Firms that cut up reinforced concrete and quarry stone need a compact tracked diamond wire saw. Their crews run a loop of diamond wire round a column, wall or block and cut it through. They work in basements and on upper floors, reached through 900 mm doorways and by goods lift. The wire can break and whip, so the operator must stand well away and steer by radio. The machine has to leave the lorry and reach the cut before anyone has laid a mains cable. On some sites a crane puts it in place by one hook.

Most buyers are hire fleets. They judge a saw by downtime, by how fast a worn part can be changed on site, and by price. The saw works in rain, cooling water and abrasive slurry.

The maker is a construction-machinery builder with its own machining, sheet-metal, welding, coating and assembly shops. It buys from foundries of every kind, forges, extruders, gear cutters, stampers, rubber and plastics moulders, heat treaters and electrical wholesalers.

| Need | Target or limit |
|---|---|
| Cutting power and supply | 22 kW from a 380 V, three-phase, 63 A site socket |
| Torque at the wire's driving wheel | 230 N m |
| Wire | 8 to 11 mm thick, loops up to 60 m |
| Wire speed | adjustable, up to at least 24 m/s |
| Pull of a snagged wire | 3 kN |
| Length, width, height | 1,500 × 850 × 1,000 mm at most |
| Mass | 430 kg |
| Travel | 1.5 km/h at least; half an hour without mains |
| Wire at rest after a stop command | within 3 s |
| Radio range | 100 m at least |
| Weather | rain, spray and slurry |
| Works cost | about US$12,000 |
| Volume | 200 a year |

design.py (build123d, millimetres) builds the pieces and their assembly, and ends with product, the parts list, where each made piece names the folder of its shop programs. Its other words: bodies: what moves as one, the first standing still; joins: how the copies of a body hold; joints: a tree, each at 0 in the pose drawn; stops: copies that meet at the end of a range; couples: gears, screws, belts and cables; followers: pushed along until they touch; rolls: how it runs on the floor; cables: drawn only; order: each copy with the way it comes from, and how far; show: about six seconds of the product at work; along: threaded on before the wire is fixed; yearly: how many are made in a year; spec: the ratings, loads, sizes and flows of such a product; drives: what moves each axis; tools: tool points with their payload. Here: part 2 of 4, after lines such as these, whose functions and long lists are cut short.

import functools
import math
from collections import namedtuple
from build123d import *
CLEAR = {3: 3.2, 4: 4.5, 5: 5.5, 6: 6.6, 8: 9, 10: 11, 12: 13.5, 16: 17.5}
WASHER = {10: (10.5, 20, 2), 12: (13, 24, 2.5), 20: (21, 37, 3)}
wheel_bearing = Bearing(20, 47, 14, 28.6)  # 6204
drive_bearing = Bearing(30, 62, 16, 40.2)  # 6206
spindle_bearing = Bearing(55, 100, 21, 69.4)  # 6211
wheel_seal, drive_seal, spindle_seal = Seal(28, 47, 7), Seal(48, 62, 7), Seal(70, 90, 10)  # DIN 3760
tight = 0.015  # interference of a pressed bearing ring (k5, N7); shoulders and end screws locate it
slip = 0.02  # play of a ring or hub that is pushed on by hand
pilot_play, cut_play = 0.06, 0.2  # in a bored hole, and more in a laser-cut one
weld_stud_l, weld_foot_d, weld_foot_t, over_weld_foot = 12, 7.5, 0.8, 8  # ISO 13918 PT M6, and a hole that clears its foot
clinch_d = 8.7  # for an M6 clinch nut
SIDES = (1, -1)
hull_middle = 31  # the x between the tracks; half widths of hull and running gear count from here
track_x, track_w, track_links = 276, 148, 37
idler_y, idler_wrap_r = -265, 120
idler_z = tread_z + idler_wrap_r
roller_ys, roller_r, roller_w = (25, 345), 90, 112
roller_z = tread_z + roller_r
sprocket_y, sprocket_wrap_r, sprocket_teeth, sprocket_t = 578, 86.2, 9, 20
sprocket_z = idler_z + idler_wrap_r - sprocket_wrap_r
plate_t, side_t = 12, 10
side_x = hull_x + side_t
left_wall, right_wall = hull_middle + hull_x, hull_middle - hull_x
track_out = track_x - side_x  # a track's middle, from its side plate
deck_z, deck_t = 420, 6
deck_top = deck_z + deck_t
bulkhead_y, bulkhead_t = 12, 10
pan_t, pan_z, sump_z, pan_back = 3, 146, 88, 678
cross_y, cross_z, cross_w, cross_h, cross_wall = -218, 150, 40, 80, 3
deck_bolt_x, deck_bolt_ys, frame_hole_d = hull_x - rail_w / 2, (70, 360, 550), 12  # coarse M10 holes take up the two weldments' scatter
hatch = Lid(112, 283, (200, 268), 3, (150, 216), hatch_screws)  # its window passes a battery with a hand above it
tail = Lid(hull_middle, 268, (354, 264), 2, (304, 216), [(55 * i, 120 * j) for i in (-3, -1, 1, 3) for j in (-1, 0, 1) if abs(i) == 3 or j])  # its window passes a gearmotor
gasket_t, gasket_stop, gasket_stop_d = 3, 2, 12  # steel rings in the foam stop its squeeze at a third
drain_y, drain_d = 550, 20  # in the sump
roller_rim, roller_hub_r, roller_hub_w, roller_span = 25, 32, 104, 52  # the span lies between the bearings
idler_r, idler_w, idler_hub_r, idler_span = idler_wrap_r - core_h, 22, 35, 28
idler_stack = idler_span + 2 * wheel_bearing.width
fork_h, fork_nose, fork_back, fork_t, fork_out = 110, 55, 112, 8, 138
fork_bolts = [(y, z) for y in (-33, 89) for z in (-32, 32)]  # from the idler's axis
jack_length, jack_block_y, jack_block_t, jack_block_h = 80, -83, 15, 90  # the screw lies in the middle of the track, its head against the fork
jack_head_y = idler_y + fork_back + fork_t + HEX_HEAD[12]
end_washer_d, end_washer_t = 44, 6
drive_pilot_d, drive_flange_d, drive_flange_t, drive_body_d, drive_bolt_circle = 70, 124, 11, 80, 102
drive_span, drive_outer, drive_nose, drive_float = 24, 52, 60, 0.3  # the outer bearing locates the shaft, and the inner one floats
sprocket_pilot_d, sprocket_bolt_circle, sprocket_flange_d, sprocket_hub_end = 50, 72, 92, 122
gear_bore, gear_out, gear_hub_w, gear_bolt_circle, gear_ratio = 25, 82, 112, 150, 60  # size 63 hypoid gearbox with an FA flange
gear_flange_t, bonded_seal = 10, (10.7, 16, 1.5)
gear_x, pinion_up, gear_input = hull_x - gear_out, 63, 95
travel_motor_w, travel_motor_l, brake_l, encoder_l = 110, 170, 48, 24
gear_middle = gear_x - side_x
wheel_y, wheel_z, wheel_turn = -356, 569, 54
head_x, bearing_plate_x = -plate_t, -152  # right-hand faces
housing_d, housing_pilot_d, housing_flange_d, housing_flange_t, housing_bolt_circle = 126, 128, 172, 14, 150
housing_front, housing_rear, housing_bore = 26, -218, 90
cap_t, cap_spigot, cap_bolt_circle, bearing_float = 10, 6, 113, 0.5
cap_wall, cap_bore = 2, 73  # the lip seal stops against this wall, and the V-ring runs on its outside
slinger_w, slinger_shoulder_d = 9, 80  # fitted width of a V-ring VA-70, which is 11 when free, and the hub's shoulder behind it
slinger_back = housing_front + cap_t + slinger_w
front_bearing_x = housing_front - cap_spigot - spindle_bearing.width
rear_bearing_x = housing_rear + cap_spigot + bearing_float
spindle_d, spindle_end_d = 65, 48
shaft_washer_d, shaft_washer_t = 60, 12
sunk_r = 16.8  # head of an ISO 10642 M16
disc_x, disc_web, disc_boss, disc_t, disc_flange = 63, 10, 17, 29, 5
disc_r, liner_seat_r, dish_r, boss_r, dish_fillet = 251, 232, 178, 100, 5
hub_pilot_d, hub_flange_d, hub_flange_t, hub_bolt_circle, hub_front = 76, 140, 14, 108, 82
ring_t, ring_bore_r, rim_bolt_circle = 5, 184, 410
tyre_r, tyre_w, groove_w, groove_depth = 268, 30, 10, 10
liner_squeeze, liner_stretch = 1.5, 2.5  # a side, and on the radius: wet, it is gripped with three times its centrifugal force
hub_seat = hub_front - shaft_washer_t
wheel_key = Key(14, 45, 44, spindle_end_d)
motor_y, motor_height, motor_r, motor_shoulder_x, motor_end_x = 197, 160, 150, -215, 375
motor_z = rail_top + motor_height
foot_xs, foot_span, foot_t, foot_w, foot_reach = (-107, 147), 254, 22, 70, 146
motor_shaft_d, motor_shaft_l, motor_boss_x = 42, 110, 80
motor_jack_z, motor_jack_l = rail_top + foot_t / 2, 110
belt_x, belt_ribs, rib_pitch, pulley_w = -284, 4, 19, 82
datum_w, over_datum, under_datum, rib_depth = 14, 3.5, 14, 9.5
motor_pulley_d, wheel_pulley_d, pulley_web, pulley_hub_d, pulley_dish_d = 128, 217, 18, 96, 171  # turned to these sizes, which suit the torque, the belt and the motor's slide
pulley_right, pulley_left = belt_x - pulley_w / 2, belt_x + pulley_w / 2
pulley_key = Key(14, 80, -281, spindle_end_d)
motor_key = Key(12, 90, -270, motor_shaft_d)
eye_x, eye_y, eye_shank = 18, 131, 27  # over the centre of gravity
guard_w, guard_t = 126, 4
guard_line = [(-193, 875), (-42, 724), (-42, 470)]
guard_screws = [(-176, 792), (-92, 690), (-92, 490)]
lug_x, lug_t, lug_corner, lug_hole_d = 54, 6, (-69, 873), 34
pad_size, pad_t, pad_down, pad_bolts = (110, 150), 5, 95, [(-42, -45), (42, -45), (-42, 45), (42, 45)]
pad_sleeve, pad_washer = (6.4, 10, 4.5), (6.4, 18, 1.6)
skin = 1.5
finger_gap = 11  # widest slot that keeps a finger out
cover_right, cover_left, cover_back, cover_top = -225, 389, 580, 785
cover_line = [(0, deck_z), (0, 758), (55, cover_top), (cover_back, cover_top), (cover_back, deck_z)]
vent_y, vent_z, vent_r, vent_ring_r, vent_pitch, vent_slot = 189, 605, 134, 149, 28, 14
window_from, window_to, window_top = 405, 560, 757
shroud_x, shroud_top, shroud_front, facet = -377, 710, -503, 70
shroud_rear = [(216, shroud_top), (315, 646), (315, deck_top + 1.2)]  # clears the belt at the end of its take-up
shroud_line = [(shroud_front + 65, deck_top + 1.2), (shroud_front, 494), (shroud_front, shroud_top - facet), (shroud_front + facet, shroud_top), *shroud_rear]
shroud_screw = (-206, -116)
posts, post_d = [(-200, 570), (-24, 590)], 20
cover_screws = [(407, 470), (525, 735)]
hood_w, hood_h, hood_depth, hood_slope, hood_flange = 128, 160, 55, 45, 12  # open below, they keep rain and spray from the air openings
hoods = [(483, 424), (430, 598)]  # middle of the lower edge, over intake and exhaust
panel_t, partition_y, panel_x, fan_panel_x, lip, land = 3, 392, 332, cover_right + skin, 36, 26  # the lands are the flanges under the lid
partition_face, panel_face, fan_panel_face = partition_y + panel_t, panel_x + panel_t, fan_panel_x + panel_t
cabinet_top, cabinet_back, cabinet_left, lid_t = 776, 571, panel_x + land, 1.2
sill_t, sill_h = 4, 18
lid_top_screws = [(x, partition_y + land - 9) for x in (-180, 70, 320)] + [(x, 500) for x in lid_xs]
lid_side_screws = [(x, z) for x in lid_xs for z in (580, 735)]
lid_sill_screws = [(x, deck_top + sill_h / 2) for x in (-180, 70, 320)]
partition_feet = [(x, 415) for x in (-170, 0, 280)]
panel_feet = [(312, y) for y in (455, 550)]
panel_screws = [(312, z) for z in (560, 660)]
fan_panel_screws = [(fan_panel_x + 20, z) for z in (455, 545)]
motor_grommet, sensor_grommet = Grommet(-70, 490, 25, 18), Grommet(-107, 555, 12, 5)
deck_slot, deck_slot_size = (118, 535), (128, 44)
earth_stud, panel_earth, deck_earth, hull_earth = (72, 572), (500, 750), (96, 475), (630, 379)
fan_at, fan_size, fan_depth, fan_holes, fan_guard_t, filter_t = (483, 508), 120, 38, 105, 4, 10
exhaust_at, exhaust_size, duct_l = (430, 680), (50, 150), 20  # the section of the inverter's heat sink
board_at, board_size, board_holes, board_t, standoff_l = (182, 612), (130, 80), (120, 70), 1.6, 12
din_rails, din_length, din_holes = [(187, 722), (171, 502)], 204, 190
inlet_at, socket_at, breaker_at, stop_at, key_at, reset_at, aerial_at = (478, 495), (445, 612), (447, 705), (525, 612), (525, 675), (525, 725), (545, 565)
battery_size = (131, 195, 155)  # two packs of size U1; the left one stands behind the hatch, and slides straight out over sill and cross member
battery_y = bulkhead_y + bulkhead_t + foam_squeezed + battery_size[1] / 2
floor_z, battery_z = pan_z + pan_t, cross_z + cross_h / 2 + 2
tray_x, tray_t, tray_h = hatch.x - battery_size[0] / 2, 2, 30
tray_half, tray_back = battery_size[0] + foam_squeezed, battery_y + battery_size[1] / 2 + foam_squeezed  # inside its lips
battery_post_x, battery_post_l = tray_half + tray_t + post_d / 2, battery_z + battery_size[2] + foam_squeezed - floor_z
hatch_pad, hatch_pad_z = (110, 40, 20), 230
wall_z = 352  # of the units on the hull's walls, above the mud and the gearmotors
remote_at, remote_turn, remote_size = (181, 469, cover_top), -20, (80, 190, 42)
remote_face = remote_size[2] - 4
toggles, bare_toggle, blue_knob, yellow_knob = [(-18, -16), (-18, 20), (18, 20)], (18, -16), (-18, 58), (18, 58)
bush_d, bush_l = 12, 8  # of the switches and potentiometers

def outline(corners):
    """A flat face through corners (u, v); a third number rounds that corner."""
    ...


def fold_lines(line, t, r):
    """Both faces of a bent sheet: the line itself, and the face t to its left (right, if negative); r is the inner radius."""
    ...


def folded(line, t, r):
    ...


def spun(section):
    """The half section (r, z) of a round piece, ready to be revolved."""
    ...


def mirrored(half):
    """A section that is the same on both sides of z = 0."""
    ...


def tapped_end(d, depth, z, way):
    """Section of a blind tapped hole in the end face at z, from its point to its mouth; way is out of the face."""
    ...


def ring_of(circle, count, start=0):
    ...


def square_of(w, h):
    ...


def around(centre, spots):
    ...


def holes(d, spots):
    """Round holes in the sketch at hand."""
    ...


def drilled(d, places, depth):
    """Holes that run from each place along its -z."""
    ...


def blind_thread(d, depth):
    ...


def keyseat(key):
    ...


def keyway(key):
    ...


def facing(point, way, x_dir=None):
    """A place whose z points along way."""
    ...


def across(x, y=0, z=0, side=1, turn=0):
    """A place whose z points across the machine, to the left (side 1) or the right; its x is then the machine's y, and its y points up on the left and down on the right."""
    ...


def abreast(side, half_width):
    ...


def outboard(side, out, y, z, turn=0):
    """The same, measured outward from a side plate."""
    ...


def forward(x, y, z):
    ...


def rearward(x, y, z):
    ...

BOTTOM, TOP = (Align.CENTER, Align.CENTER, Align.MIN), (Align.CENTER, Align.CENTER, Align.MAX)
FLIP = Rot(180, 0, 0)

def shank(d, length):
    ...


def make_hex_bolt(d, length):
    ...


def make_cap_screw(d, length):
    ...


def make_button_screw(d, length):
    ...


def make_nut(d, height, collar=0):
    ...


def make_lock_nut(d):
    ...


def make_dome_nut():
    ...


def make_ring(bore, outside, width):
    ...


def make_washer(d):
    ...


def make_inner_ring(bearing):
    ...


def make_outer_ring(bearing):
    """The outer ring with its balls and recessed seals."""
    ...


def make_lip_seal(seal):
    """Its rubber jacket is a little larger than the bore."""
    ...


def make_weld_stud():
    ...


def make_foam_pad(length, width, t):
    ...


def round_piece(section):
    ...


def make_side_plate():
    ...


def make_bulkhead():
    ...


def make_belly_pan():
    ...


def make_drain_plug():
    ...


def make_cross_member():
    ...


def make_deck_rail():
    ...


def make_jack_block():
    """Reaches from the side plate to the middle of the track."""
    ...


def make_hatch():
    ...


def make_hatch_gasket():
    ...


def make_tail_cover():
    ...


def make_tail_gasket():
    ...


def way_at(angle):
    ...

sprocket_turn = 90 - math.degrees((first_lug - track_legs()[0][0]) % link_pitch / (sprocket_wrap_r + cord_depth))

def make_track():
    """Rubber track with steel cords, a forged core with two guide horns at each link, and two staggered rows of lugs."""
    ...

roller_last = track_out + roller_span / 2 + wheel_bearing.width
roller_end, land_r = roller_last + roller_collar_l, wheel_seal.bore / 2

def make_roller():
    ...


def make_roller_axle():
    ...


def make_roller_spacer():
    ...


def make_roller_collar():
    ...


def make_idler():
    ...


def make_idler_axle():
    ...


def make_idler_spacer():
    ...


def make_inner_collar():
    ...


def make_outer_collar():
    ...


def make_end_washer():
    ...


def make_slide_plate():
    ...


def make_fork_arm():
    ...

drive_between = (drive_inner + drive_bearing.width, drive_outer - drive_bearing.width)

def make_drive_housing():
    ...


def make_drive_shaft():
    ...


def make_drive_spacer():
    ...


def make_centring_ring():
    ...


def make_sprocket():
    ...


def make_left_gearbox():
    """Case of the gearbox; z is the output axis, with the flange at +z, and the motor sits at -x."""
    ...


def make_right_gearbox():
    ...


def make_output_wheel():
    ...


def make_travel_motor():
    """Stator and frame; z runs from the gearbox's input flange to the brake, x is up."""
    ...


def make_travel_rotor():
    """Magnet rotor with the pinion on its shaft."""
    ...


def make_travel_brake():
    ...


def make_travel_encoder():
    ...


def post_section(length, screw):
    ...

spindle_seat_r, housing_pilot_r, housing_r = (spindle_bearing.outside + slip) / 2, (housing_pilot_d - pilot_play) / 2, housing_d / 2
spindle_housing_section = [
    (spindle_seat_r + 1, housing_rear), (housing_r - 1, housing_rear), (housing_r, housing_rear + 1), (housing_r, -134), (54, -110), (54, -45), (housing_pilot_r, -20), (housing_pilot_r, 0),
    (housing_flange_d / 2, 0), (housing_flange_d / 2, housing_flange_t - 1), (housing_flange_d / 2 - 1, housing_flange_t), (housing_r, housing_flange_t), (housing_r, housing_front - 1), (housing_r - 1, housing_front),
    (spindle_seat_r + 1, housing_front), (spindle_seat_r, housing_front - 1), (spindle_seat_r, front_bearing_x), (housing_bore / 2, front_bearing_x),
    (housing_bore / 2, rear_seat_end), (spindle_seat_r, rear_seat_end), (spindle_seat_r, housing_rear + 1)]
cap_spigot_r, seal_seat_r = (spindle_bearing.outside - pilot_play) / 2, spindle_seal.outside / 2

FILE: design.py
bearing_cap_section = [
    (seal_seat_r + 0.8, -cap_spigot), (cap_spigot_r - 0.8, -cap_spigot), (cap_spigot_r, 0.8 - cap_spigot), (cap_spigot_r, 0), (housing_r, 0), (housing_r, cap_t - 1), (housing_r - 1, cap_t),
    (cap_bore / 2 + 0.5, cap_t), (cap_bore / 2, cap_t - 0.5), (cap_bore / 2, cap_t - cap_wall), (seal_seat_r, cap_t - cap_wall), (seal_seat_r, 1.4 - cap_spigot)]
journal_r, spindle_end_r = (spindle_bearing.bore + tight) / 2, (spindle_end_d - slip) / 2
hub_back = front_bearing_x + spindle_bearing.width
spindle_from, spindle_to = pulley_right + 1, hub_seat - 1
spindle_section = [
    *tapped_end(16, 32, spindle_from, -1), (spindle_end_r - 1, spindle_from), (spindle_end_r, spindle_from + 1), (spindle_end_r, rear_bearing_x + 0.5), (journal_r - 1, rear_bearing_x + 0.5), (journal_r, rear_bearing_x + 1.5),
    (journal_r, rear_bearing_x + spindle_bearing.width), (spindle_d / 2, rear_bearing_x + spindle_bearing.width), (spindle_d / 2, front_bearing_x), (journal_r, front_bearing_x),
    (journal_r, hub_back - 1.5), (journal_r - 1, hub_back - 0.5), (spindle_end_r, hub_back - 0.5), (spindle_end_r, spindle_to - 1), (spindle_end_r - 1, spindle_to), *tapped_end(16, 32, spindle_to, 1)[::-1]]
neck_r, hub_bore_r, hub_pilot_r = spindle_seal.bore / 2, spindle_end_d / 2, (hub_pilot_d - pilot_play) / 2
wheel_hub_section = [
    (hub_bore_r + 1, hub_back), (neck_r - 1.5, hub_back), (neck_r, hub_back + 3), (neck_r, slinger_back), (slinger_shoulder_d / 2, slinger_back),
    (slinger_shoulder_d / 2, disc_x - hub_flange_t, 1.5), (hub_flange_d / 2 - 1, disc_x - hub_flange_t), (hub_flange_d / 2, disc_x - hub_flange_t + 1), (hub_flange_d / 2, disc_x),
    (hub_pilot_r, disc_x), (hub_pilot_r, hub_front - 1), (hub_pilot_r - 1, hub_front), (shaft_washer_d / 2 + 0.5, hub_front), (shaft_washer_d / 2 + 0.5, hub_seat), (hub_bore_r, hub_seat), (hub_bore_r, hub_back + 1)]
shaft_washer_section = [(CLEAR[16] / 2, 0), (shaft_washer_d / 2, 0), (shaft_washer_d / 2, shaft_washer_t - 1), (shaft_washer_d / 2 - 1, shaft_washer_t), (sunk_r, shaft_washer_t), (CLEAR[16] / 2, shaft_washer_t - sunk_r + CLEAR[16] / 2)]
disc_section = [
    (hub_pilot_d / 2 + 1, 0), (disc_r, 0), (disc_r, disc_flange), (liner_seat_r, disc_flange), (liner_seat_r, disc_t - 1), (liner_seat_r - 1, disc_t), (dish_r + 2, disc_t), (dish_r, disc_t - 2), (dish_r, disc_web, dish_fillet),
    (boss_r, disc_web, dish_fillet), (boss_r, disc_boss - 1.5), (boss_r - 1.5, disc_boss), (hub_pilot_d / 2, disc_boss), (hub_pilot_d / 2, 1)]
liner_w = disc_t - disc_flange + 2 * liner_squeeze
liner_section = mirrored([(liner_seat_r - liner_stretch, liner_w / 2), (disc_r + 1, liner_w / 2), (disc_r + 4, tyre_w / 2, 2), (tyre_r, tyre_w / 2 - 1, 3), (tyre_r, groove_w / 2 + 3, 2), (tyre_r - groove_depth, groove_w / 2 - 1, 4.5)])


def make_spindle_housing():
    with BuildPart() as part:
        revolve(spun(spindle_housing_section), Axis.Z)
        drilled(CLEAR[10], [Pos(u, v, housing_flange_t) for u, v in ring_of(housing_bolt_circle, 6)], housing_flange_t)
        with Locations(*[end * Pos(u, v) for end in (Pos(0, 0, housing_front), Pos(0, 0, housing_rear) * FLIP) for u, v in ring_of(cap_bolt_circle, 6, 30)]):
            add(blind_thread(6, 13), mode=Mode.SUBTRACT)
    return part.part


def make_bearing_cap():
    with BuildPart() as part:
        revolve(spun(bearing_cap_section), Axis.Z)
        drilled(CLEAR[6], [Pos(u, v, cap_t) for u, v in ring_of(cap_bolt_circle, 6, 30)], cap_t)
    return part.part


def make_slinger():
    """As fitted, its greased lip pressed back by the bearing cap."""
    return round_piece([(neck_r - 0.8, 2), (neck_r + 2, 2), (neck_r + 5.5, -0.3), (neck_r + 6, 0.7), (neck_r + 4, 2.5), (neck_r + 6, 3), (neck_r + 4, slinger_w), (neck_r - 0.8, slinger_w)])


def make_spindle():
    with BuildPart() as part:
        revolve(spun(spindle_section), Axis.Z)
        keyseat(wheel_key)
        keyseat(pulley_key)
    return part.part


def make_wheel_hub():
    with BuildPart() as part:
        revolve(spun(wheel_hub_section), Axis.Z)
        keyway(wheel_key)
        drilled(10, [Pos(u, v, disc_x) for u, v in ring_of(hub_bolt_circle, 6, 30)], hub_flange_t)
    return part.part


def make_shaft_washer():
    return round_piece(shaft_washer_section)


jacking_holes = ring_of(hub_bolt_circle, 2, -60)


def make_flywheel_disc():
    with BuildPart() as part:
        revolve(spun(disc_section), Axis.Z)
        drilled(CLEAR[10], [Pos(u, v, disc_boss) for u, v in ring_of(hub_bolt_circle, 6, 30)], disc_boss)
        drilled(10, [Pos(u, v, disc_boss) for u, v in jacking_holes], disc_boss)
        drilled(CLEAR[8], [Pos(u, v, disc_t) for u, v in ring_of(rim_bolt_circle, 12)], disc_t)
    return part.part


def make_clamp_ring():
    with BuildPart() as part:
        with BuildSketch():
            Circle(disc_r)
            Circle(ring_bore_r, mode=Mode.SUBTRACT)
            holes(CLEAR[8], ring_of(rim_bolt_circle, 12))
        extrude(amount=ring_t)
    return part.part


def make_liner():
    return round_piece(liner_section)


# ================================================================ belt drive
rib_xs = [belt_x + (k - (belt_ribs - 1) / 2) * rib_pitch for k in range(belt_ribs)]


def vees(d, depth):
    """The SPB grooves or ribs round the datum diameter d, from right to left: 34 degrees up to 190, and 38 beyond."""
    r, flank = d / 2, math.tan(math.radians((34 if d <= 190 else 38) / 2))
    top, bottom = datum_w / 2 + over_datum * flank, datum_w / 2 - depth * flank
    return [point for x in rib_xs for point in ((r + over_datum, x - top), (r - depth, x - bottom), (r - depth, x + bottom), (r + over_datum, x + top))]


def pulley_rim(d):
    r = d / 2 + over_datum
    return [(r - 1, pulley_right), (r, pulley_right + 1), *vees(d, under_datum), (r, pulley_left - 1), (r - 1, pulley_left)]


pulley_floor = pulley_left - pulley_web
wheel_pulley_section = [
    (hub_bore_r, pulley_right), (pulley_hub_d / 2 - 3, pulley_right), (pulley_hub_d / 2, pulley_floor, 6), (pulley_dish_d / 2 - 3, pulley_floor, 6), (pulley_dish_d / 2, pulley_right),
    *pulley_rim(wheel_pulley_d), (neck_r, pulley_left, 3), (neck_r, rear_bearing_x - 3), (neck_r - 1.5, rear_bearing_x), (hub_bore_r + 1, rear_bearing_x), (hub_bore_r, rear_bearing_x - 1)]
motor_pulley_section = [
    (motor_shaft_d / 2, pulley_right), *pulley_rim(motor_pulley_d), (neck_r, pulley_left, 3), (neck_r, motor_shoulder_x - 1), (neck_r - 1, motor_shoulder_x), (motor_shaft_d / 2 + 1, motor_shoulder_x), (motor_shaft_d / 2, motor_shoulder_x - 1)]


def make_wheel_pulley():
    with BuildPart() as part:
        revolve(spun(wheel_pulley_section), Axis.Z)
        keyway(pulley_key)
    return part.part


def make_motor_pulley():
    with BuildPart() as part:
        revolve(spun(motor_pulley_section), Axis.Z)
        keyway(motor_key)
    return part.part


belt_span = math.hypot(motor_y - wheel_y, motor_z - wheel_z)
belt_slope = math.degrees(math.atan2(motor_z - wheel_z, motor_y - wheel_y))


def make_belt():
    """Four ribs under one band; the wheel's pulley is at the origin and the motor's on +x."""
    lean = math.degrees(math.asin((wheel_pulley_d - motor_pulley_d) / 2 / belt_span))

    def section(d):
        ribs = [(r + (d - wheel_pulley_d) / 2 + (0.5 if r > wheel_pulley_d / 2 else 0), x) for r, x in vees(wheel_pulley_d, rib_depth)]
        return spun([*ribs, (d / 2 + 6.5, ribs[-1][1]), (d / 2 + 6.5, ribs[0][1])])

    with BuildPart() as part:
        revolve(Rot(0, 0, 90 - lean) * section(wheel_pulley_d), Axis.Z, 180 + 2 * lean)
        revolve(Pos(belt_span, 0) * Rot(0, 0, lean - 90) * section(motor_pulley_d), Axis((belt_span, 0, 0), (0, 0, 1)), 180 - 2 * lean)
        for side in SIDES:
            extrude(Rot(0, 0, side * (90 - lean)) * section(wheel_pulley_d), belt_span * math.cos(math.radians(lean)), dir=way_at(math.radians(-side * lean)))
    return part.part


terminal_box = Rot(0, 0, 48) * Pos(156, 0, -90) * FLIP
motor_glands = {"power": (8, 0, 32), "thermistor": (8, 33, 16)}  # place on the box's end, and diameter


def make_main_motor():
    """Finned frame with end shields, feet, terminal box, lifting boss and fan cowl."""
    with BuildPart() as part:
        revolve(spun([(30.2, motor_shoulder_x + 2), (62, motor_shoulder_x + 2), (68, -200), (128, -192, 12), (136, -170), (136, 240), (100, 255), (30.2, 255), (30.2, 232), (118, 225), (118, -165), (30.2, -180)]), Axis.Z)
        with BuildSketch(Plane.XY.offset(-165)):
            with PolarLocations(motor_r - 9, 36, 5):
                Rectangle(18, 4)
        extrude(amount=400)
        revolve(spun([(135, 228), (motor_r, 228), (motor_r, motor_end_x, 25), (0, motor_end_x), (0, motor_end_x - 2), (motor_r - 2, motor_end_x - 2, 23), (motor_r - 2, 234), (135, 234)]), Axis.Z)
        with BuildSketch(Plane.XY.offset(motor_end_x)):
            with Locations(*[(u * 26, v * 26) for u in range(-4, 5) for v in range(-4, 5) if 0 < math.hypot(u, v) < 4.3]):
                Rectangle(11, 20)
        extrude(amount=-2, mode=Mode.SUBTRACT)
        for x in foot_xs:
            for side in SIDES:
                foot = [(50, -motor_height), (foot_reach, -motor_height), (foot_reach, foot_t - motor_height), (104, foot_t - motor_height), (100, -85), (50, -118)]
                extrude(Pos(0, 0, x) * outline([(side * u, v) for u, v in foot]), foot_w / 2, both=True)
                drilled(14.5, [facing((side * foot_span / 2, foot_t - motor_height, x), (0, 1, 0))], foot_t)
                drilled(28, [facing((side * foot_span / 2, foot_t + 55 - motor_height, x), (0, 1, 0))], 55)
        with Locations(terminal_box):
            Box(52, 100, 90)
            for u, v, d in motor_glands.values():
                with Locations((u, v, 45)):
                    Cylinder(d / 2, 15, align=BOTTOM)
        with Locations(facing((0, motor_r + 7, motor_boss_x), (0, 1, 0))):
            Cylinder(22, 30, align=TOP)
            Cylinder(6, 22, align=TOP, mode=Mode.SUBTRACT)
    return part.part


def make_main_stator():
    return round_piece([(82, -110), (88, -110), (88, -150, 8), (112, -150, 8), (112, -110), (118, -110), (118, 170), (112, 170), (112, 210, 8), (88, 210, 8), (88, 170), (82, 170)])


def make_main_rotor():
    """Shaft with its magnet core and cooling fan."""
    r, tip = (motor_shaft_d - slip) / 2, motor_shoulder_x - motor_shaft_l + 1
    with BuildPart() as part:
        revolve(spun([*tapped_end(16, 36, tip, -1), (r - 1, tip), (r, tip + 1), (r, motor_shoulder_x), (30, motor_shoulder_x), (30, -110), (81, -110), (81, 170), (30, 170), (30, 270), (120, 270), (120, 275), (30, 280), (30, 330), (0, 330)]), Axis.Z)
        with BuildSketch(Plane.XY.offset(274)):
            with PolarLocations(88, 7):
                Rectangle(80, 3)
        extrude(amount=60)
        keyseat(motor_key)
    return part.part


def make_lifting_eye():
    """DIN 580 M16."""
    with BuildPart() as part:
        revolve(spun(shank(16, eye_shank) + [(17.5, 0), (17.5, 6), (12, 14), (0, 14)]), Axis.Z)
        with Locations((0, 0, 38)):
            Torus(24.5, 7, rotation=(0, 90, 0))
    return part.part


# ================================================================ guard
guard_slope = Plane((guard_w / 2, *guard_line[0]), x_dir=(1, 0, 0), z_dir=(0, -1, -1)).location * Pos(0, -pad_down, guard_t)  # the pad's seat under the leaning web


def guard_cheek_outline(low, depth):
    top, kink, foot = fold_lines(guard_line, -guard_t, guard_t)[0]
    return outline([top, kink, foot, (foot[0] - depth, foot[1], 6), (foot[0] - depth, low - (foot[0] - depth - top[0]), 20), (top[0], low, 8)])


def make_guard_web():
    with BuildPart() as part:
        extrude(Plane.YZ.offset(guard_t) * folded(guard_line, -guard_t, guard_t), guard_w - 2 * guard_t)
        drilled(CLEAR[6], [guard_slope * Pos(u, v) for u, v in pad_bolts], guard_t)
    return part.part


def make_guard_cheek():
    with BuildPart() as part:
        extrude(guard_cheek_outline(830, 32), guard_t)
    return part.part


def make_guard_mount():
    with BuildPart() as part:
        with BuildSketch():
            add(guard_cheek_outline(780, 66))
            holes(CLEAR[8], guard_screws)
        extrude(amount=guard_t)
    return part.part


def make_guard_lug():
    (y0, z0), (y, z) = guard_line[0], lug_corner
    with BuildPart() as part:
        with BuildSketch():
            add(outline([(y0 + z0 - z, z), (y, z, 36), (y, z0 - (y - y0))]))
            holes(lug_hole_d, [(y - 36, z - 36)])
        extrude(amount=lug_t)
    return part.part


def make_wear_pad():
    """Takes the slap of the wire's beads."""
    with BuildPart() as part:
        with BuildSketch():
            RectangleRounded(*pad_size, 8)
            holes(pad_sleeve[1] - 0.3, pad_bolts)
        extrude(amount=pad_t)
    return part.part


# ================================================================ covers
def inner_outline(line):
    return outline(fold_lines(line, -skin, 2)[1])


def make_belt_cover():
    with BuildPart() as part:
        extrude(Plane.YZ.offset(shroud_x) * folded(shroud_line, -skin, 2), head_x - 0.5 - shroud_x)
        extrude(outline([(cover_right + 5, skin + 1.5, 6), (0, skin + 1.5), (0, 400), (cover_right + 5, 400)]), 1000, mode=Mode.SUBTRACT)
        drilled(CLEAR[6], [Pos(*shroud_screw, shroud_top)], skin)
    return part.part


def make_belt_cover_end():
    with BuildPart() as part:
        with BuildSketch():
            add(inner_outline(shroud_line))
            holes(CLEAR[6], posts)
        extrude(amount=skin)
    return part.part


def make_main_cover():
    with BuildPart() as part:
        extrude(Plane.YZ.offset(cover_right) * folded(cover_line, -skin, 2), cover_left - cover_right)
        extrude(Plane.XZ * outline([(cover_right - 1, 0), (8, 0), (8, shroud_top + 1.5, 6), (cover_right - 1, shroud_top + 1.5)]), 5, both=True, mode=Mode.SUBTRACT)
        drilled(17, [Pos(eye_x, eye_y, cover_top)], skin)
    return part.part


def make_vent_side():
    """The left side: four quadrants of slots turned against each other inside a ring of short ones, and the connector window."""
    with BuildSketch() as quadrant:
        with Locations(*[(vent_r / 2 + 10, 17 + k * vent_pitch) for k in range(4)]):
            Rectangle(vent_r, vent_slot)
        Circle(vent_r, mode=Mode.INTERSECT)
        add(outline([(0, 0), (22, 0), (22, 26), (0, 26)]), mode=Mode.SUBTRACT)
    with BuildPart() as part:
        with BuildSketch():
            add(inner_outline(cover_line))
            with Locations((vent_y, vent_z)):
                Circle(13, mode=Mode.SUBTRACT)
                with PolarLocations(0, 4, 45):
                    add(quadrant.sketch, mode=Mode.SUBTRACT)
                with PolarLocations(0, 20):
                    SlotArc(Edge.make_circle(vent_ring_r, start_angle=4, end_angle=14), 8, mode=Mode.SUBTRACT)
            add(outline([(window_from, 0), (window_to, 0), (window_to, window_top, 14), (window_from, window_top, 14)]), mode=Mode.SUBTRACT)
        extrude(amount=skin)
    return part.part


def air_openings():
    """Intake and exhaust, in the sketch at hand; bars keep a finger out"""
    with Locations(fan_at):
        for k in range(-4, 4):
            up = (k + 0.5) * (finger_gap + 3)
            with Locations((0, up)):
                SlotOverall(round(2 * math.sqrt((fan_size / 2 - 2) ** 2 - up ** 2)), finger_gap, mode=Mode.SUBTRACT)
    with Locations(exhaust_at):
        with GridLocations(1, (exhaust_size[1] - finger_gap) / 10, 1, 11):
            RectangleRounded(exhaust_size[0], finger_gap, 2, mode=Mode.SUBTRACT)


def make_belt_side():
    top, kink, foot = [point[:2] for point in fold_lines(shroud_rear, 1.5, 0)[1]]
    with BuildPart() as part:
        with BuildSketch():
            add(inner_outline(cover_line))
            add(outline([(-10, 0), (foot[0], 0), (*kink, 5), (top[0], shroud_top + 1.5, 5), (-10, shroud_top + 1.5)]), mode=Mode.SUBTRACT)
            holes(CLEAR[6], cover_screws + fan_screws)  # the fan's screws end in theirs
            air_openings()
        extrude(amount=skin)
    return part.part


hood_line = [(skin, hood_h + hood_flange), (skin, hood_h), (hood_depth, hood_h - (hood_depth - skin) * math.tan(math.radians(hood_slope))), (hood_depth, 0)]  # out from the wall, and up


def make_hood():
    with BuildPart() as part:
        extrude(folded(hood_line, -skin, 2), hood_w / 2, both=True)
    return part.part


def make_hood_cheek():
    _, top, kink, foot = fold_lines(hood_line, -skin, 2)[1]
    with BuildPart() as part:
        extrude(outline([(0, 0), top[:2], kink, foot]), skin)
    return part.part


def make_intake_filter():
    with BuildPart() as part:
        with BuildSketch():
            RectangleRounded(fan_size + 2, fan_size + 2, 4)
            Rectangle(fan_size - 4, fan_size - 4, mode=Mode.SUBTRACT)
        extrude(amount=filter_t)
    return part.part


# ================================================================ electrics
class Unit(namedtuple("Unit", "place size ports ears hole_d inset", defaults=[0, CLEAR[5], 10])):
    """A bought unit in a case. Its z stands on the mounting face; ports are (x, y, z, way, diameter of the plug); ears are screws a side, inset from its ends."""

    def fixings(self, up=3):
        w, h, _ = self.size
        return [self.place * Pos(side * (w / 2 + 8), (k - (self.ears - 1) / 2) * (h - 2 * self.inset), up) for side in SIDES for k in range(self.ears)]

    def port(self, name):
        *point, way, _ = self.ports[name]
        tip = Plane(self.place * facing(point, way) * Pos(0, 0, 8))
        return tip.origin, tip.z_dir


OUT, DOWN, PLUS_X, MINUS_X, MINUS_Y = (0, 0, 1), (0, 1, 0), (1, 0, 0), (-1, 0, 0), (0, -1, 0)


def module(rail, x, size, front, **ports):
    """A unit on a DIN rail, with a row of plugs down its front."""
    plugs = {name: (0, (k - (len(front) - 1) / 2) * 12, size[2], OUT, 10) for k, name in enumerate(front)}
    return Unit(rearward(x, partition_face, din_rails[rail][1]), size, plugs | ports)


PHASES = ("L1", "L2", "L3")
inverter = Unit(rearward(-67, partition_face, exhaust_at[1]), (270, 170, 170), {
    **{phase: (118 - 16 * k, 85, 120 + 8.5 * k, DOWN, 12) for k, phase in enumerate(PHASES)}, "PE": (70, 85, 146, DOWN, 12), "motor": (-3, 85, 85, DOWN, 28), "thermistor": (-40, 85, 60, DOWN, 11),
    "resistor": (-15, 85, 122, DOWN, 14), "control": (135, 20, 150, PLUS_X, 11), "STO": (135, -10, 135, PLUS_X, 11), "quick stop": (135, 45, 110, PLUS_X, 11)}, 2, inset=30)
converter = module(0, 130, (32, 90, 95), ["48V", "PLC", "safety", "board", "fan", "receiver"])
plc = module(0, 185, (72, 90, 70), ["24V", "radio", "safety", "inverter", "tracks", "phases", "board"])
safety_relay = module(0, 236, (23, 90, 100), ["radio", "24V", "STO", "reset", "stop", "PLC", "board"], tracks=(0, 45, 85, DOWN, 10), **{"quick stop": (0, 45, 60, DOWN, 10)})
terminals = module(1, 108, (40, 70, 55), ["stud", "fuses", "N", "PE", "inverter"], branch=(0, -35, 38, MINUS_Y, 10), **{name: (12 * k - 12, 35, 42, DOWN, 10) for k, name in enumerate(("deck", "hull", "panel"))})
fuses = module(1, 148, (36, 80, 70), ["socket", "charger", "N"], supply=(0, -40, 55, MINUS_Y, 10), PE=(-10, -40, 38, MINUS_Y, 10))
phase_relay = module(1, 176, (18, 80, 70), ["contact", *PHASES])
sense_fuses = module(1, 197, (22, 80, 70), [way + phase for way in ("in ", "out ") for phase in PHASES])
contactor = module(1, 232, (46, 110, 86), ["coil"], **{phase: (15 * k - 15, -55, 65, MINUS_Y, 12) for k, phase in enumerate(PHASES)},
                   **{row + phase: (15 * k - 15, v, 86, OUT, d) for k, phase in enumerate(PHASES) for row, v, d in (("T", 38, 12), ("sense ", -42, 8))})
end_clamps = [module(rail, x, (6, 45, 35), []) for rail, x in ((0, 111), (0, 250.5), (1, 85), (1, 258))]
receiver = Unit(Pos(-115, 464, deck_top), (110, 56, 26), {"24V": (-35, 20, 26, OUT, 10), "PLC": (-15, 20, 26, OUT, 10), "aerial": (5, 20, 26, OUT, 9), "stop": (25, 20, 26, OUT, 10)}, 1)
resistor = Unit(Pos(-82, 517, deck_top), (165, 46, 30), {"lead": (0, 0, 30, OUT, 14)}, 1)
controller = Unit(across(left_wall, 490, wall_z, -1), (170, 85, 48), {
    "plus": (72, -16, 48, OUT, 14), "minus": (72, 22, 48, OUT, 14), "PLC": (13, -20, 48, OUT, 11),
    (1, "motor"): (-40, -20, 48, OUT, 18), (-1, "motor"): (-12, -20, 48, OUT, 18), (1, "encoder"): (-70, 22, 48, OUT, 11), (-1, "encoder"): (-45, 22, 48, OUT, 11)}, 2, over_weld_foot)
charger = Unit(across(right_wall, 385, wall_z), (160, 85, 48), {"mains": (45, 34, 48, OUT, 13), "48V": (70, -24, 48, OUT, 13)}, 2, over_weld_foot)
dc_box = Unit(across(right_wall, 580, wall_z), (130, 85, 48), {
    "battery plus": (48, -7, 48, OUT, 14), "battery minus": (20, -7, 48, OUT, 14), "plus": (-18, 16, 48, OUT, 14), "minus": (-18, -22, 48, OUT, 14),
    "charger": (-52, -24, 48, OUT, 13), "key": (-42, 6, 48, OUT, 12), "stop": (-42, 32, 48, OUT, 10)}, 2, over_weld_foot)
wall_units = (controller, charger, dc_box)
batteries = [Unit(Pos(tray_x + side * battery_size[0] / 2, battery_y, battery_z), battery_size, {"plus": (38, -70, battery_size[2], OUT, 18), "minus": (-38, -70, battery_size[2], OUT, 18)}) for side in SIDES]


def plugs(unit):
    for *point, way, d in unit.ports.values():
        with Locations(facing(point, way)):
            Cylinder(d / 2, 8, align=BOTTOM)


def cased(unit, fins=0):
    w, h, depth = unit.size
    with BuildPart() as part:
        Box(w, h, depth, align=BOTTOM)
        chamfer(part.edges().group_by(Axis.Z)[-1], 2)
        if not unit.ears:
            chamfer(part.edges().group_by(Axis.Z)[0], 2)
        else:
            Box(w + 30, h, 3, align=BOTTOM)
            drilled(unit.hole_d, [unit.place.inverse() * place for place in unit.fixings()], 3)
        if fins:
            with Locations((0, 0, 8)):
                with GridLocations(1, (h - 24) / (fins - 1), 1, fins):
                    Box(w, 0.55 * (h - 24) / fins, 0.3 * depth, align=BOTTOM, mode=Mode.SUBTRACT)  # heat sink
        plugs(unit)
    return part.part


def make_battery():
    case = cased(batteries[0])
    with BuildPart() as part:
        add(case)
        with Locations(forward(0, -battery_size[1] / 2, battery_size[2] - 35)):
            Box(70, 25, 2, align=BOTTOM)  # its pull strap, lying flat
    return part.part


def clipped(unit):
    """A DIN rail unit: its foot hooks behind the rail's lips."""
    w, h, depth = unit.size
    foot = [(-h / 2, 4.5), (-16.9, 4.5), (-16.9, 6.5), (-17.5, 6.5), (-17.5, 7.5), (17.5, 7.5), (17.5, 6.5), (16.9, 6.5), (16.9, 4.5), (h / 2, 4.5)]
    with BuildPart() as part:
        extrude(Plane.YZ * outline(foot + [(h / 2, depth - 3), (h / 2 - 3, depth), (3 - h / 2, depth), (-h / 2, depth - 3)]), w / 2, both=True)
        plugs(unit)
    return part.part


def make_din_rail():
    """EN 60715, 35 x 7.5."""
    half = [(13.5, 0), (13.5, 6.5), (17.5, 6.5), (17.5, 7.5), (12.5, 7.5), (12.5, 1)]
    with BuildPart() as part:
        extrude(Plane.YZ * outline(half + [(-u, v) for u, v in half[::-1]]), din_length / 2, both=True)
        drilled(CLEAR[5], [Pos(side * din_holes / 2, 0, 1) for side in SIDES], 1)
    return part.part


din_screws = [(x + side * din_holes / 2, z) for x, z in din_rails for side in SIDES]
fan_screws, board_screws = around(fan_at, square_of(fan_holes, fan_holes)), around(board_at, square_of(*board_holes))


wall_from, wall_to = deck_top + 2 * panel_t + 1, cabinet_top - 2 * panel_t - 1  # between the bends of foot and top
land_from, land_to = partition_y + land + 1, cabinet_back - 2 * panel_t - 1


def make_partition():
    right = fan_panel_x + 2 * panel_t
    with BuildPart() as part:
        extrude(Plane.YZ.offset(right) * folded([(partition_y + lip, deck_top), (partition_y, deck_top), (partition_y, wall_to)], -panel_t, panel_t), panel_x - 0.5 - right)
        extrude(Plane.YZ.offset(right) * folded([(partition_y, wall_from), (partition_y, cabinet_top), (partition_y + land, cabinet_top)], -panel_t, panel_t), cabinet_left - right)
        extrude(Plane.XZ.offset(-partition_face) * outline([(right, wall_from), (cover_left - skin - 1, wall_from), (cover_left - skin - 1, wall_to), (right, wall_to)]), panel_t)
        for d, spots in (*[(grommet.hole, [grommet[:2]]) for grommet in (motor_grommet, sensor_grommet)], (4.2, board_screws), (5, din_screws + panel_screws), (6, fan_panel_screws), (CLEAR[6], [earth_stud])):
            drilled(d, [rearward(x, partition_face, z) for x, z in spots], panel_t)
        drilled(5, inverter.fixings(0), panel_t)
        drilled(CLEAR[6], [Pos(x, y, deck_top + panel_t) for x, y in partition_feet], panel_t)
        drilled(6, [Pos(x, y, cabinet_top) for x, y in lid_top_screws], panel_t)
    return part.part

def make_fan_panel():
    """The cabinet's right wall."""
    front = partition_y - panel_t
    with BuildPart() as part:
        extrude(Plane.XY.offset(deck_top) * folded([(fan_panel_x + 30, front), (fan_panel_x, front), (fan_panel_x, cabinet_back), (fan_panel_x + land, cabinet_back)], -panel_t, panel_t), wall_to - deck_top)
        extrude(Plane.XZ.offset(-land_to) * folded([(fan_panel_x, deck_top), (fan_panel_x, cabinet_top), (fan_panel_x + land, cabinet_top)], -panel_t, panel_t), land_to - land_from)
        extrude(Plane.YZ.offset(fan_panel_x) * outline([(partition_face + 1, wall_from), (land_from - 3, wall_from), (land_from - 3, cabinet_top), (partition_face + 1, cabinet_top)]), panel_t)  # shuts the corner
        for d, spots in ((fan_size - 6, [fan_at]), (4, fan_screws), (clinch_d, cover_screws)):
            drilled(d, [across(fan_panel_face, y, z) for y, z in spots], panel_t)
        with BuildSketch(Plane(across(fan_panel_x, *exhaust_at))):
            RectangleRounded(*exhaust_size, 3)
        extrude(amount=panel_t, mode=Mode.SUBTRACT)
        drilled(CLEAR[6], [forward(x, front, z) for x, z in fan_panel_screws], panel_t)
        drilled(6, lid_seats, panel_t)
    return part.part


def make_air_duct():
    """Leads the heat sink's air to the exhaust; the partition is its fourth side."""
    (w, h), front, half = exhaust_size, partition_face + 3 - exhaust_at[0], inverter.size[1] / 2
    with BuildPart() as part:
        extrude(outline([(front, -half), (w / 2 + 15, -half), (w / 2 + 15, half), (front, half), (front, h / 2), (w / 2, h / 2), (w / 2, -h / 2), (front, -h / 2)]), duct_l)
    return part.part


sill_from = fan_panel_x + land + 0.5
lid_seats = [Pos(x, y, cabinet_top) for x, y in lid_top_screws] + [rearward(x, cabinet_back, z) for x, z in lid_side_screws + lid_sill_screws]
lid_line = [(partition_y, cabinet_top + gasket_stop), (cabinet_back + gasket_stop, cabinet_top + gasket_stop), (cabinet_back + gasket_stop, deck_top + 1)]


def make_sill():
    with BuildPart() as part:
        with BuildSketch():
            add(outline([(sill_from, deck_top), (panel_x - 0.5, deck_top), (panel_x - 0.5, deck_top + sill_h), (sill_from, deck_top + sill_h)]))
            holes(6, lid_sill_screws)
        extrude(amount=sill_t)
    return part.part


def make_cabinet_lid():
    with BuildPart() as part:
        extrude(Plane.YZ.offset(fan_panel_x + 1) * folded(lid_line, lid_t, gasket_t + 1), cabinet_left - fan_panel_x - 1)
        drilled(CLEAR[6], [seat * Pos(0, 0, gasket_stop + lid_t) for seat in lid_seats], lid_t)
    return part.part


def make_lid_gasket():
    """Foam tape all round the lid, punched for the stops."""
    with BuildPart() as part:
        extrude(Plane.YZ.offset(fan_panel_x + 1) * folded(lid_line, -gasket_t, 1), cabinet_left - fan_panel_x - 1)
        extrude(Plane.XY.offset(deck_top + sill_h) * outline([(sill_from, land_from), (panel_x, land_from), (panel_x, cover_back), (sill_from, cover_back)]), cover_top, mode=Mode.SUBTRACT)
        drilled(gasket_stop_d, [seat * Pos(0, 0, gasket_stop) for seat in lid_seats], gasket_t)
    return part.part


inlet_screws, socket_screws, breaker_screws = around(inlet_at, square_of(77, 85)), around(socket_at, square_of(47, 47)), around(breaker_at, [(0, -50), (0, 50)])
breaker_size = (54, 82)


def make_connector_panel():
    with BuildPart() as part:
        extrude(Plane.XY.offset(wall_from) * folded([(panel_face - lip, partition_face), (panel_face, partition_face), (panel_face, land_to)], panel_t, panel_t), wall_to - wall_from)
        extrude(Plane.XY.offset(wall_from) * folded([(panel_x, land_from), (panel_x, cabinet_back), (cabinet_left, cabinet_back)], -panel_t, panel_t), wall_to - wall_from)
        extrude(Plane.XZ.offset(-land_to) * folded([(panel_face - lip, deck_top), (panel_face, deck_top), (panel_face, wall_to)], panel_t, panel_t), land_to - partition_y - lip - 4)
        extrude(Plane.XZ.offset(-land_to) * folded([(panel_x, wall_from), (panel_x, cabinet_top), (cabinet_left, cabinet_top)], -panel_t, panel_t), land_to - land_from)
        extrude(Plane.YZ.offset(panel_x) * outline([(partition_face + 7, deck_top), (partition_y + lip + 1, deck_top), (partition_y + lip + 1, wall_to), (partition_face + 7, wall_to)]), panel_t)  # shuts the corner
        drilled(6, lid_seats, panel_t)
        for d, spots in ((64, [inlet_at]), (44, [socket_at]), (22.4, [stop_at, key_at, reset_at]), (12.4, [aerial_at]), (CLEAR[5], inlet_screws), (CLEAR[4], socket_screws + breaker_screws),
                         (CLEAR[6], [panel_earth])):
            drilled(d, [across(panel_face, y, z) for y, z in spots], panel_t)
        with Locations(across(panel_face, *breaker_at)):
            Box(breaker_size[0] + 1, breaker_size[1] + 1, panel_t, align=TOP, mode=Mode.SUBTRACT)
        drilled(CLEAR[5], [rearward(x, partition_face + panel_t, z) for x, z in panel_screws], panel_t)
        drilled(CLEAR[6], [Pos(x, y, deck_top + panel_t) for x, y in panel_feet], panel_t)
    return part.part


def make_inlet():
    """IEC 60309, 63 A, five pins."""
    with BuildPart() as part:
        with BuildSketch():
            RectangleRounded(94, 102, 8)
            holes(CLEAR[5], square_of(77, 85))
        extrude(amount=5)
        revolve(spun([(0, -12), (31, -12), (31, 5), (42, 5), (42, 20), (38, 23), (38, 54), (33, 54), (33, 12), (0, 12)]), Axis.Z)
        with Locations(*[(u, v, 12) for u, v in ring_of(37, 5, -90)]):
            Cylinder(4, 36, align=BOTTOM)
    return part.part


def make_outlet():
    """IEC 60309, 16 A, with its lid shut."""
    with BuildPart() as part:
        with BuildSketch():
            RectangleRounded(62, 62, 6)
            holes(CLEAR[4], square_of(47, 47))
        extrude(amount=4)
        revolve(spun([(0, -10), (21, -10), (21, 4), (25, 4), (25, 30), (28, 30), (28, 37, 3), (0, 39)]), Axis.Z)
        with Locations((0, 28, 30)):
            Box(20, 10, 12)
    return part.part


def make_breaker():
    with BuildPart() as part:
        Box(*breaker_size, 66, align=TOP)
        with BuildSketch():
            RectangleRounded(breaker_size[0] + 8, breaker_size[1] + 30, 4)
            holes(CLEAR[4], [(0, -50), (0, 50)])
        extrude(amount=3)
        Box(breaker_size[0], 45, 12, align=BOTTOM)
        with Locations((0, 6, 12)):
            Box(48, 7, 10, align=BOTTOM)
    return part.part


def make_stop_button():
    return round_piece([(0, -40), (11, -40), (11, 0), (15, 0), (15, 10), (9, 10), (9, 18), (20, 18), (20, 28, 6), (0, 31)])


def make_key_switch():
    with BuildPart() as part:
        revolve(spun([(0, -40), (11, -40), (11, 0), (15, 0), (15, 12, 2), (0, 12)]), Axis.Z)
        Box(5, 24, 28, align=BOTTOM)
    return part.part


def make_reset_button():
    return round_piece([(0, -40), (11, -40), (11, 0), (15, 0), (15, 11, 2), (10, 11), (10, 15, 2), (0, 15)])


def make_aerial():
    return round_piece([(0, -18), (6, -18), (6, 0), (10, 0), (10, 8), (7, 12), (5, 36, 3), (0, 36)])


def make_fan():
    with BuildPart() as part:
        with BuildSketch():
            RectangleRounded(fan_size, fan_size, 6)
            Circle(fan_size / 2 - 3, mode=Mode.SUBTRACT)
            Circle(24)
            with PolarLocations(40, 7):
                Rectangle(40, 12, rotation=25)
            holes(CLEAR[4], square_of(fan_holes, fan_holes))
        extrude(amount=fan_depth)
    return part.part


def make_fan_guard():
    with BuildPart() as part:
        with BuildSketch():
            for r in range(fan_size // 2 - 2, 10, -9):
                Circle(r)
                Circle(r - 2, mode=Mode.SUBTRACT)
            with PolarLocations(0, 2, 45, 180):
                Rectangle(fan_holes * math.sqrt(2), 3)
            with Locations(*square_of(fan_holes, fan_holes)):
                Circle(5)
            holes(CLEAR[4], square_of(fan_holes, fan_holes))
        extrude(amount=fan_guard_t)
    return part.part


def make_grommet(grommet):
    bore, r = grommet.cable / 2, grommet.hole / 2
    return round_piece([(bore, -3), (r - 1, -3), (r + 1.2, 0), (r, 0), (r, panel_t), (r + 3, panel_t), (r + 3, panel_t + 2, 1), (bore, panel_t + 2)])


def make_deck_grommet():
    length, width = deck_slot_size
    with BuildPart() as part:
        for z, height, more in ((-2, 2, 6), (0, deck_t, 0), (deck_t, 2, 6)):
            with BuildSketch(Plane.XY.offset(z)):
                SlotOverall(length + more, width + more)
                SlotOverall(length - 6, width - 6, mode=Mode.SUBTRACT)
            extrude(amount=height)
    return part.part


def make_output_board():
    with BuildPart() as part:
        with BuildSketch():
            RectangleRounded(*board_size, 3)
            holes(CLEAR[3], square_of(*board_holes))
        extrude(amount=board_t)
    return part.part


def make_battery_tray():
    """A shelf on a front leg, with lips at the back and the sides; the posts carry the side lips."""
    front, under, top = bulkhead_y + bulkhead_t + 2, battery_z - tray_t, battery_z + tray_h
    with BuildPart() as part:
        extrude(Plane.YZ * folded([(front + tray_t, floor_z), (front + tray_t, under), (tray_back + tray_t, under), (tray_back + tray_t, top)], tray_t, tray_t), tray_half - 4, both=True)
        extrude(Plane.XZ.offset(4 - tray_back) * folded([(-tray_half, top), (-tray_half, battery_z), (tray_half, battery_z), (tray_half, top)], -tray_t, tray_t), tray_back - front - 10)
    return part.part


def make_battery_bar():
    """It stays on when the packs are changed: they slide under its foam."""
    with BuildPart() as part:
        extrude(Plane.YZ * folded([(-24, 20), (-24, 0), (24, 0), (24, 20)], tray_t, tray_t), battery_post_x + 11, both=True)
        drilled(CLEAR[8], [Pos(side * battery_post_x, 0, tray_t) for side in SIDES], tray_t)
    return part.part


def make_battery_post():
    return round_piece(post_section(battery_post_l, 8))


# ================================================================ transmitter; its long side is y
controls = [*toggles, bare_toggle, blue_knob, yellow_knob]
end_buttons = [forward(side * 14, 13 - remote_size[1] / 2, 22) for side in SIDES]
bushes = [Pos(u, v, remote_face) for u, v in controls] + end_buttons
bush = [(0, -bush_l), (bush_d / 2, -bush_l), (bush_d / 2, 0)]


def make_transmitter_case():
    w, length, h = remote_size
    nose = -length / 2
    with BuildPart() as part:
        extrude(Plane.YZ * outline([(nose, 0, 4), (length / 2 - 12, 0, 8), (length / 2, 14, 8), (length / 2, h + 6, 3), (length / 2 - 14, h + 6, 3), (length / 2 - 26, h, 10), (nose + 18, h, 8), (nose, h - 12, 5)]), w / 2, both=True)
        chamfer([edge for face in part.faces().filter_by(Axis.X) for edge in face.edges()], 2.5)
        with Locations((0, 8, remote_face - 1)):
            Box(w - 14, length - 42, 20, align=BOTTOM, mode=Mode.SUBTRACT)
        with Locations((0, nose, 5)):
            Box(w - 22, 26, h - 12, align=BOTTOM, mode=Mode.SUBTRACT)  # the buttons lie under a brow
        with Locations((0, nose, 5)):
            Box(w - 22, 16, h, align=BOTTOM, mode=Mode.SUBTRACT)
        for side in SIDES:
            extrude(Plane.YZ.offset(side * (w / 2 - 9)) * outline([(nose - 1.5, 3, 3), (nose + 18, 3, 5), (nose + 18, h - 14, 5), (nose - 1.5, h - 14, 3)]), 10.5, dir=(side, 0, 0))  # corner bumper
        drilled(bush_d, bushes, bush_l + 3)
    return part.part


def make_transmitter_face():
    with BuildPart() as part:
        Box(remote_size[0] - 15, remote_size[1] - 43, 1, align=TOP)
        drilled(bush_d + 0.5, [Pos(u, v - 8) for u, v in controls], 1)
    return part.part


def make_display():
    with BuildPart() as part:
        Box(54, 22, 2, align=BOTTOM)
        chamfer(part.edges().group_by(Axis.Z)[-1], 1)
    return part.part


def make_switch_boot():
    return round_piece([*bush, (12, 0), (12, 4), (9, 6), (8, 11), (4, 14), (2, 14), (2, 8), (0, 8)])


def make_toggle_lever():
    return round_piece([(0, -6), (2 + tight, -6), (2 + tight, 0), (3.5, 0), (5, 20, 4), (0, 20)])


def make_knob():
    return round_piece([*bush, (12, 0), (12, 4), (10.5, 5), (10, 18), (0, 18)])


def make_knob_cap():
    return round_piece([(0, 0), (9.5, 0), (9.5, 3, 1.5), (0, 3)])


def make_end_button():
    return round_piece([*bush, (11, 0), (11, 10, 1), (8, 10), (8, 8), (0, 9)])


# ================================================================ places
def at_rollers(out):
    return [outboard(side, out, y, roller_z) for side in SIDES for y in roller_ys]


def at_idlers(out, spots=((0, 0),), flip=Location()):
    return [outboard(side, out, idler_y + u, idler_z + v) * flip for side in SIDES for u, v in spots]


def at_sprockets(out, spots=((0, 0),), turn=sprocket_turn, flip=Location()):
    return [outboard(side, out, sprocket_y, sprocket_z, turn) * Pos(u, v) * flip for side in SIDES for u, v in spots]


def at_pinions(along):
    """On the axis of each travel motor, forward of the gearbox's input flange."""
    return [facing((abreast(side, gear_x), sprocket_y - gear_input - along, sprocket_z + pinion_up), (0, -1, 0), (0, 0, 1)) for side in SIDES]


def both_ends(places, reach):
    """Places on either side of a wheel's middle, looking outward."""
    return [place * end * Pos(0, 0, reach) for place in places for end in (FLIP, Location())]


def on_wheel(x, spots=((0, 0),), flip=Location(), turn=wheel_turn):
    return [across(x, wheel_y, wheel_z, 1, turn) * Pos(u, v) * flip for u, v in spots]


def pair(places, span, bearing):
    """Two bearings at each place, a span apart."""
    return [place * Pos(0, 0, z) for place in places for z in (-span / 2 - bearing.width, span / 2)]


wheel, housing = on_wheel(0)[0], on_wheel(0, turn=0)[0]
motor = across(0, motor_y, motor_z)
remote = Pos(remote_at) * Rot(0, 0, remote_turn)
caps = [housing * Pos(0, 0, housing_front), housing * Pos(0, 0, housing_rear) * FLIP]
shaft_ends = [wheel * Pos(0, 0, hub_seat), wheel * Pos(0, 0, pulley_right) * FLIP, motor * Pos(0, 0, pulley_right) * FLIP]
hatch_seat, tail_seat = forward(hatch.x, bulkhead_y, hatch.z), rearward(tail.x, pan_back, tail.z)
battery_bar = Pos(tray_x, battery_y, floor_z + battery_post_l)
pad_z = battery_z + tray_h - 12
battery_pads = [battery_bar * FLIP, forward(tray_x, tray_back, pad_z), *[across(tray_x + side * tray_half, battery_y, pad_z, -side) for side in SIDES],
                rearward(tray_x - battery_size[0] + 15, bulkhead_y + bulkhead_t, battery_z + 88) * Rot(0, 0, 90)]
jacks = [forward(abreast(side, track_x), 0, idler_z) for side in SIDES]
motor_jack = forward(foot_xs[0], motor_y - foot_reach - motor_jack_l, motor_jack_z)
hood_seats = [Plane((cover_right, y, z), x_dir=(-1, 0, 0), z_dir=(0, 1, 0)).location for y, z in hoods]
earth_bolts = [rearward(earth_stud[0], partition_face, earth_stud[1]), across(panel_x, *panel_earth, -1), Pos(*deck_earth, deck_top)]
earth_weld_stud = across(left_wall, *hull_earth, -1)
partition_studs = inverter.fixings(0) + [rearward(x, partition_face, z) for x, z in panel_screws]
drive_middle = sum(drive_between) / 2

if __name__ == "__main__":
    track, side_plate, roller, roller_axle, idler, sprocket = make_track(), make_side_plate(), make_roller(), make_roller_axle(), make_idler(), make_sprocket()
    end_washer, shaft_washer, dome_nut, bearing_cap, boot, lever = make_end_washer(), make_shaft_washer(), make_dome_nut(), make_bearing_cap(), make_switch_boot(), make_toggle_lever()
    assembly = Compound(children=[
        *[across(x) * side_plate for x in (left_wall, right_wall - side_t)],  # Side plate
        forward(0, bulkhead_y + bulkhead_t, 0) * make_bulkhead(),  # Bulkhead-1
        Pos(hull_middle, 0, 0) * make_belly_pan(),  # Belly pan-1
        Pos(hull_middle, drain_y, sump_z) * make_drain_plug(),  # Drain plug-1
        Pos(hull_middle, cross_y, cross_z) * make_cross_member(),  # Cross member-1
        *[Pos(abreast(side, deck_bolt_x), 0, deck_z) * make_deck_rail() for side in SIDES],  # Deck rail
        *[facing((abreast(side, side_x), jack_block_y + jack_block_t / 2, idler_z), (0, 1, 0), (side, 0, 0)) * Pos(0, 0, -jack_block_t / 2) * make_jack_block() for side in SIDES],  # Jack block
        hatch_seat * make_hatch_gasket(),  # Hatch gasket-1
        hatch_seat * Pos(0, 0, gasket_stop) * make_hatch(),  # Hatch-1
        rearward(hatch.x, bulkhead_y - gasket_stop, hatch_pad_z) * make_foam_pad(*hatch_pad),  # Hatch pad-1
        *[hatch_seat * Pos(u, v, gasket_stop + hatch.t) * make_button_screw(6, 12) for u, v in hatch.screws],  # Hatch bolt
        *[tail_seat * Pos(u, v) * make_weld_stud() for u, v in tail.screws],  # Tail stud
        tail_seat * make_tail_gasket(),  # Tail gasket-1
        tail_seat * Pos(0, 0, gasket_stop) * make_tail_cover(),  # Tail cover-1
        *[tail_seat * Pos(u, v, gasket_stop + tail.t) * make_lock_nut(6) for u, v in tail.screws],  # Tail nut
        *[place * make_ring(over_weld_foot, gasket_stop_d, gasket_stop) for place in [seat * Pos(u, v) for seat, lid in ((hatch_seat, hatch), (tail_seat, tail)) for u, v in lid.screws] + lid_seats],  # Gasket stop

        *[across(abreast(side, track_x)) * track for side in SIDES],  # Track
        *[place * roller_axle for place in at_rollers(0)],  # Roller axle
        *[place * FLIP * make_washer(20) for place in at_rollers(-side_t)],  # Axle washer
        *[place * FLIP * make_lock_nut(20) for place in at_rollers(-side_t - WASHER[20][2])],  # Axle nut
        *[place * roller for place in at_rollers(track_out)],  # Roller
        *[place * make_outer_ring(wheel_bearing) for place in pair(at_rollers(track_out), roller_span, wheel_bearing)],  # Roller bearing outer
        *[place * make_inner_ring(wheel_bearing) for place in pair(at_rollers(track_out), roller_span, wheel_bearing)],  # Roller bearing inner
        *[place * make_roller_spacer() for place in at_rollers(track_out - roller_span / 2)],  # Roller spacer
        *[place * make_lip_seal(wheel_seal) for place in both_ends(at_rollers(track_out), roller_last - track_out)],  # Roller seal
        *[place * make_roller_collar() for place in at_rollers(roller_last)],  # Roller collar
        *[place * make_ring(10.5, 25, 4) for place in at_rollers(roller_end)],  # Roller washer
        *[place * make_hex_bolt(10, 20) for place in at_rollers(roller_end + 4)],  # Roller bolt

        *[place * make_slide_plate() for place in at_idlers(0)],  # Slide plate
        *[place * make_fork_arm() for place in at_idlers(0)],  # Fork arm
        *[place * make_idler_axle() for place in at_idlers(0)],  # Idler axle
        *[place * idler for place in at_idlers(track_out)],  # Idler
        *[place * make_outer_ring(wheel_bearing) for place in pair(at_idlers(track_out), idler_span, wheel_bearing)],  # Idler bearing outer
        *[place * make_inner_ring(wheel_bearing) for place in pair(at_idlers(track_out), idler_span, wheel_bearing)],  # Idler bearing inner
        *[place * make_idler_spacer() for place in at_idlers(track_out - idler_span / 2)],  # Idler spacer
        *[place * make_lip_seal(wheel_seal) for place in both_ends(at_idlers(track_out), idler_stack / 2)],  # Idler seal
        *[place * make_inner_collar() for place in at_idlers(plate_t)],  # Inner collar
        *[place * make_outer_collar() for place in at_idlers(track_out + idler_stack / 2)],  # Outer collar
        *[place * end_washer for place in at_idlers(fork_out) + at_sprockets(sprocket_hub_end)],  # End washer
        *[place * make_hex_bolt(12, 25) for place in at_idlers(fork_out + end_washer_t) + at_sprockets(sprocket_hub_end + end_washer_t)],  # End bolt
        *[place * make_washer(10) for place in at_idlers(-side_t, fork_bolts, FLIP)],  # Fork washer
        *[place * make_hex_bolt(10, 25) for place in at_idlers(-side_t - WASHER[10][2], fork_bolts, FLIP)],  # Fork bolt
        *[place * Pos(0, 0, -jack_head_y) * make_hex_bolt(12, jack_length) for place in jacks],  # Jack screw
        *[place * Pos(0, 0, -jack_block_y) * make_nut(12, 6) for place in jacks],  # Jack locknut

        across(abreast(1, gear_x), sprocket_y, sprocket_z) * make_left_gearbox(),  # Left gearbox-1
        across(abreast(-1, gear_x), sprocket_y, sprocket_z, -1) * make_right_gearbox(),  # Right gearbox-1
        *[place * make_output_wheel() for place in at_sprockets(gear_middle)],  # Output wheel
        *[place * make_centring_ring() for place in at_sprockets(0, turn=0)],  # Centring ring
        *[place * make_travel_motor() for place in at_pinions(0)],  # Travel motor
        *[place * make_travel_rotor() for place in at_pinions(0)],  # Travel rotor
        *[place * make_travel_brake() for place in at_pinions(travel_motor_l)],  # Travel brake
        *[place * make_travel_encoder() for place in at_pinions(travel_motor_l + brake_l)],  # Travel encoder
        *[place * make_ring(*bonded_seal) for place in at_sprockets(0, ring_of(gear_bolt_circle, 4, 45), 0)],  # Bonded seal
        *[place * make_hex_bolt(10, 35) for place in at_sprockets(bonded_seal[2], ring_of(gear_bolt_circle, 4, 45), 0)],  # Gearbox bolt
        *[place * make_lock_nut(10) for place in at_sprockets(-side_t - gear_flange_t, ring_of(gear_bolt_circle, 4, 45), 0, FLIP)],  # Gearbox nut
        *[place * make_drive_housing() for place in at_sprockets(0, turn=0)],  # Drive housing
        *[place * make_cap_screw(10, 20) for place in at_sprockets(drive_flange_t, ring_of(drive_bolt_circle, 4), 0)],  # Drive housing screw
        *[place * make_outer_ring(drive_bearing) for place in pair(at_sprockets(drive_middle), drive_span, drive_bearing)],  # Drive bearing outer
        *[place * make_inner_ring(drive_bearing) for place in pair(at_sprockets(drive_middle), drive_span, drive_bearing)],  # Drive bearing inner
        *[place * make_drive_spacer() for place in at_sprockets(drive_middle - drive_span / 2)],  # Drive spacer
        *[place * make_lip_seal(drive_seal) for place in at_sprockets(drive_nose - drive_seal.width, turn=0)],  # Drive seal
        *[place * make_drive_shaft() for place in at_sprockets(0)],  # Drive shaft
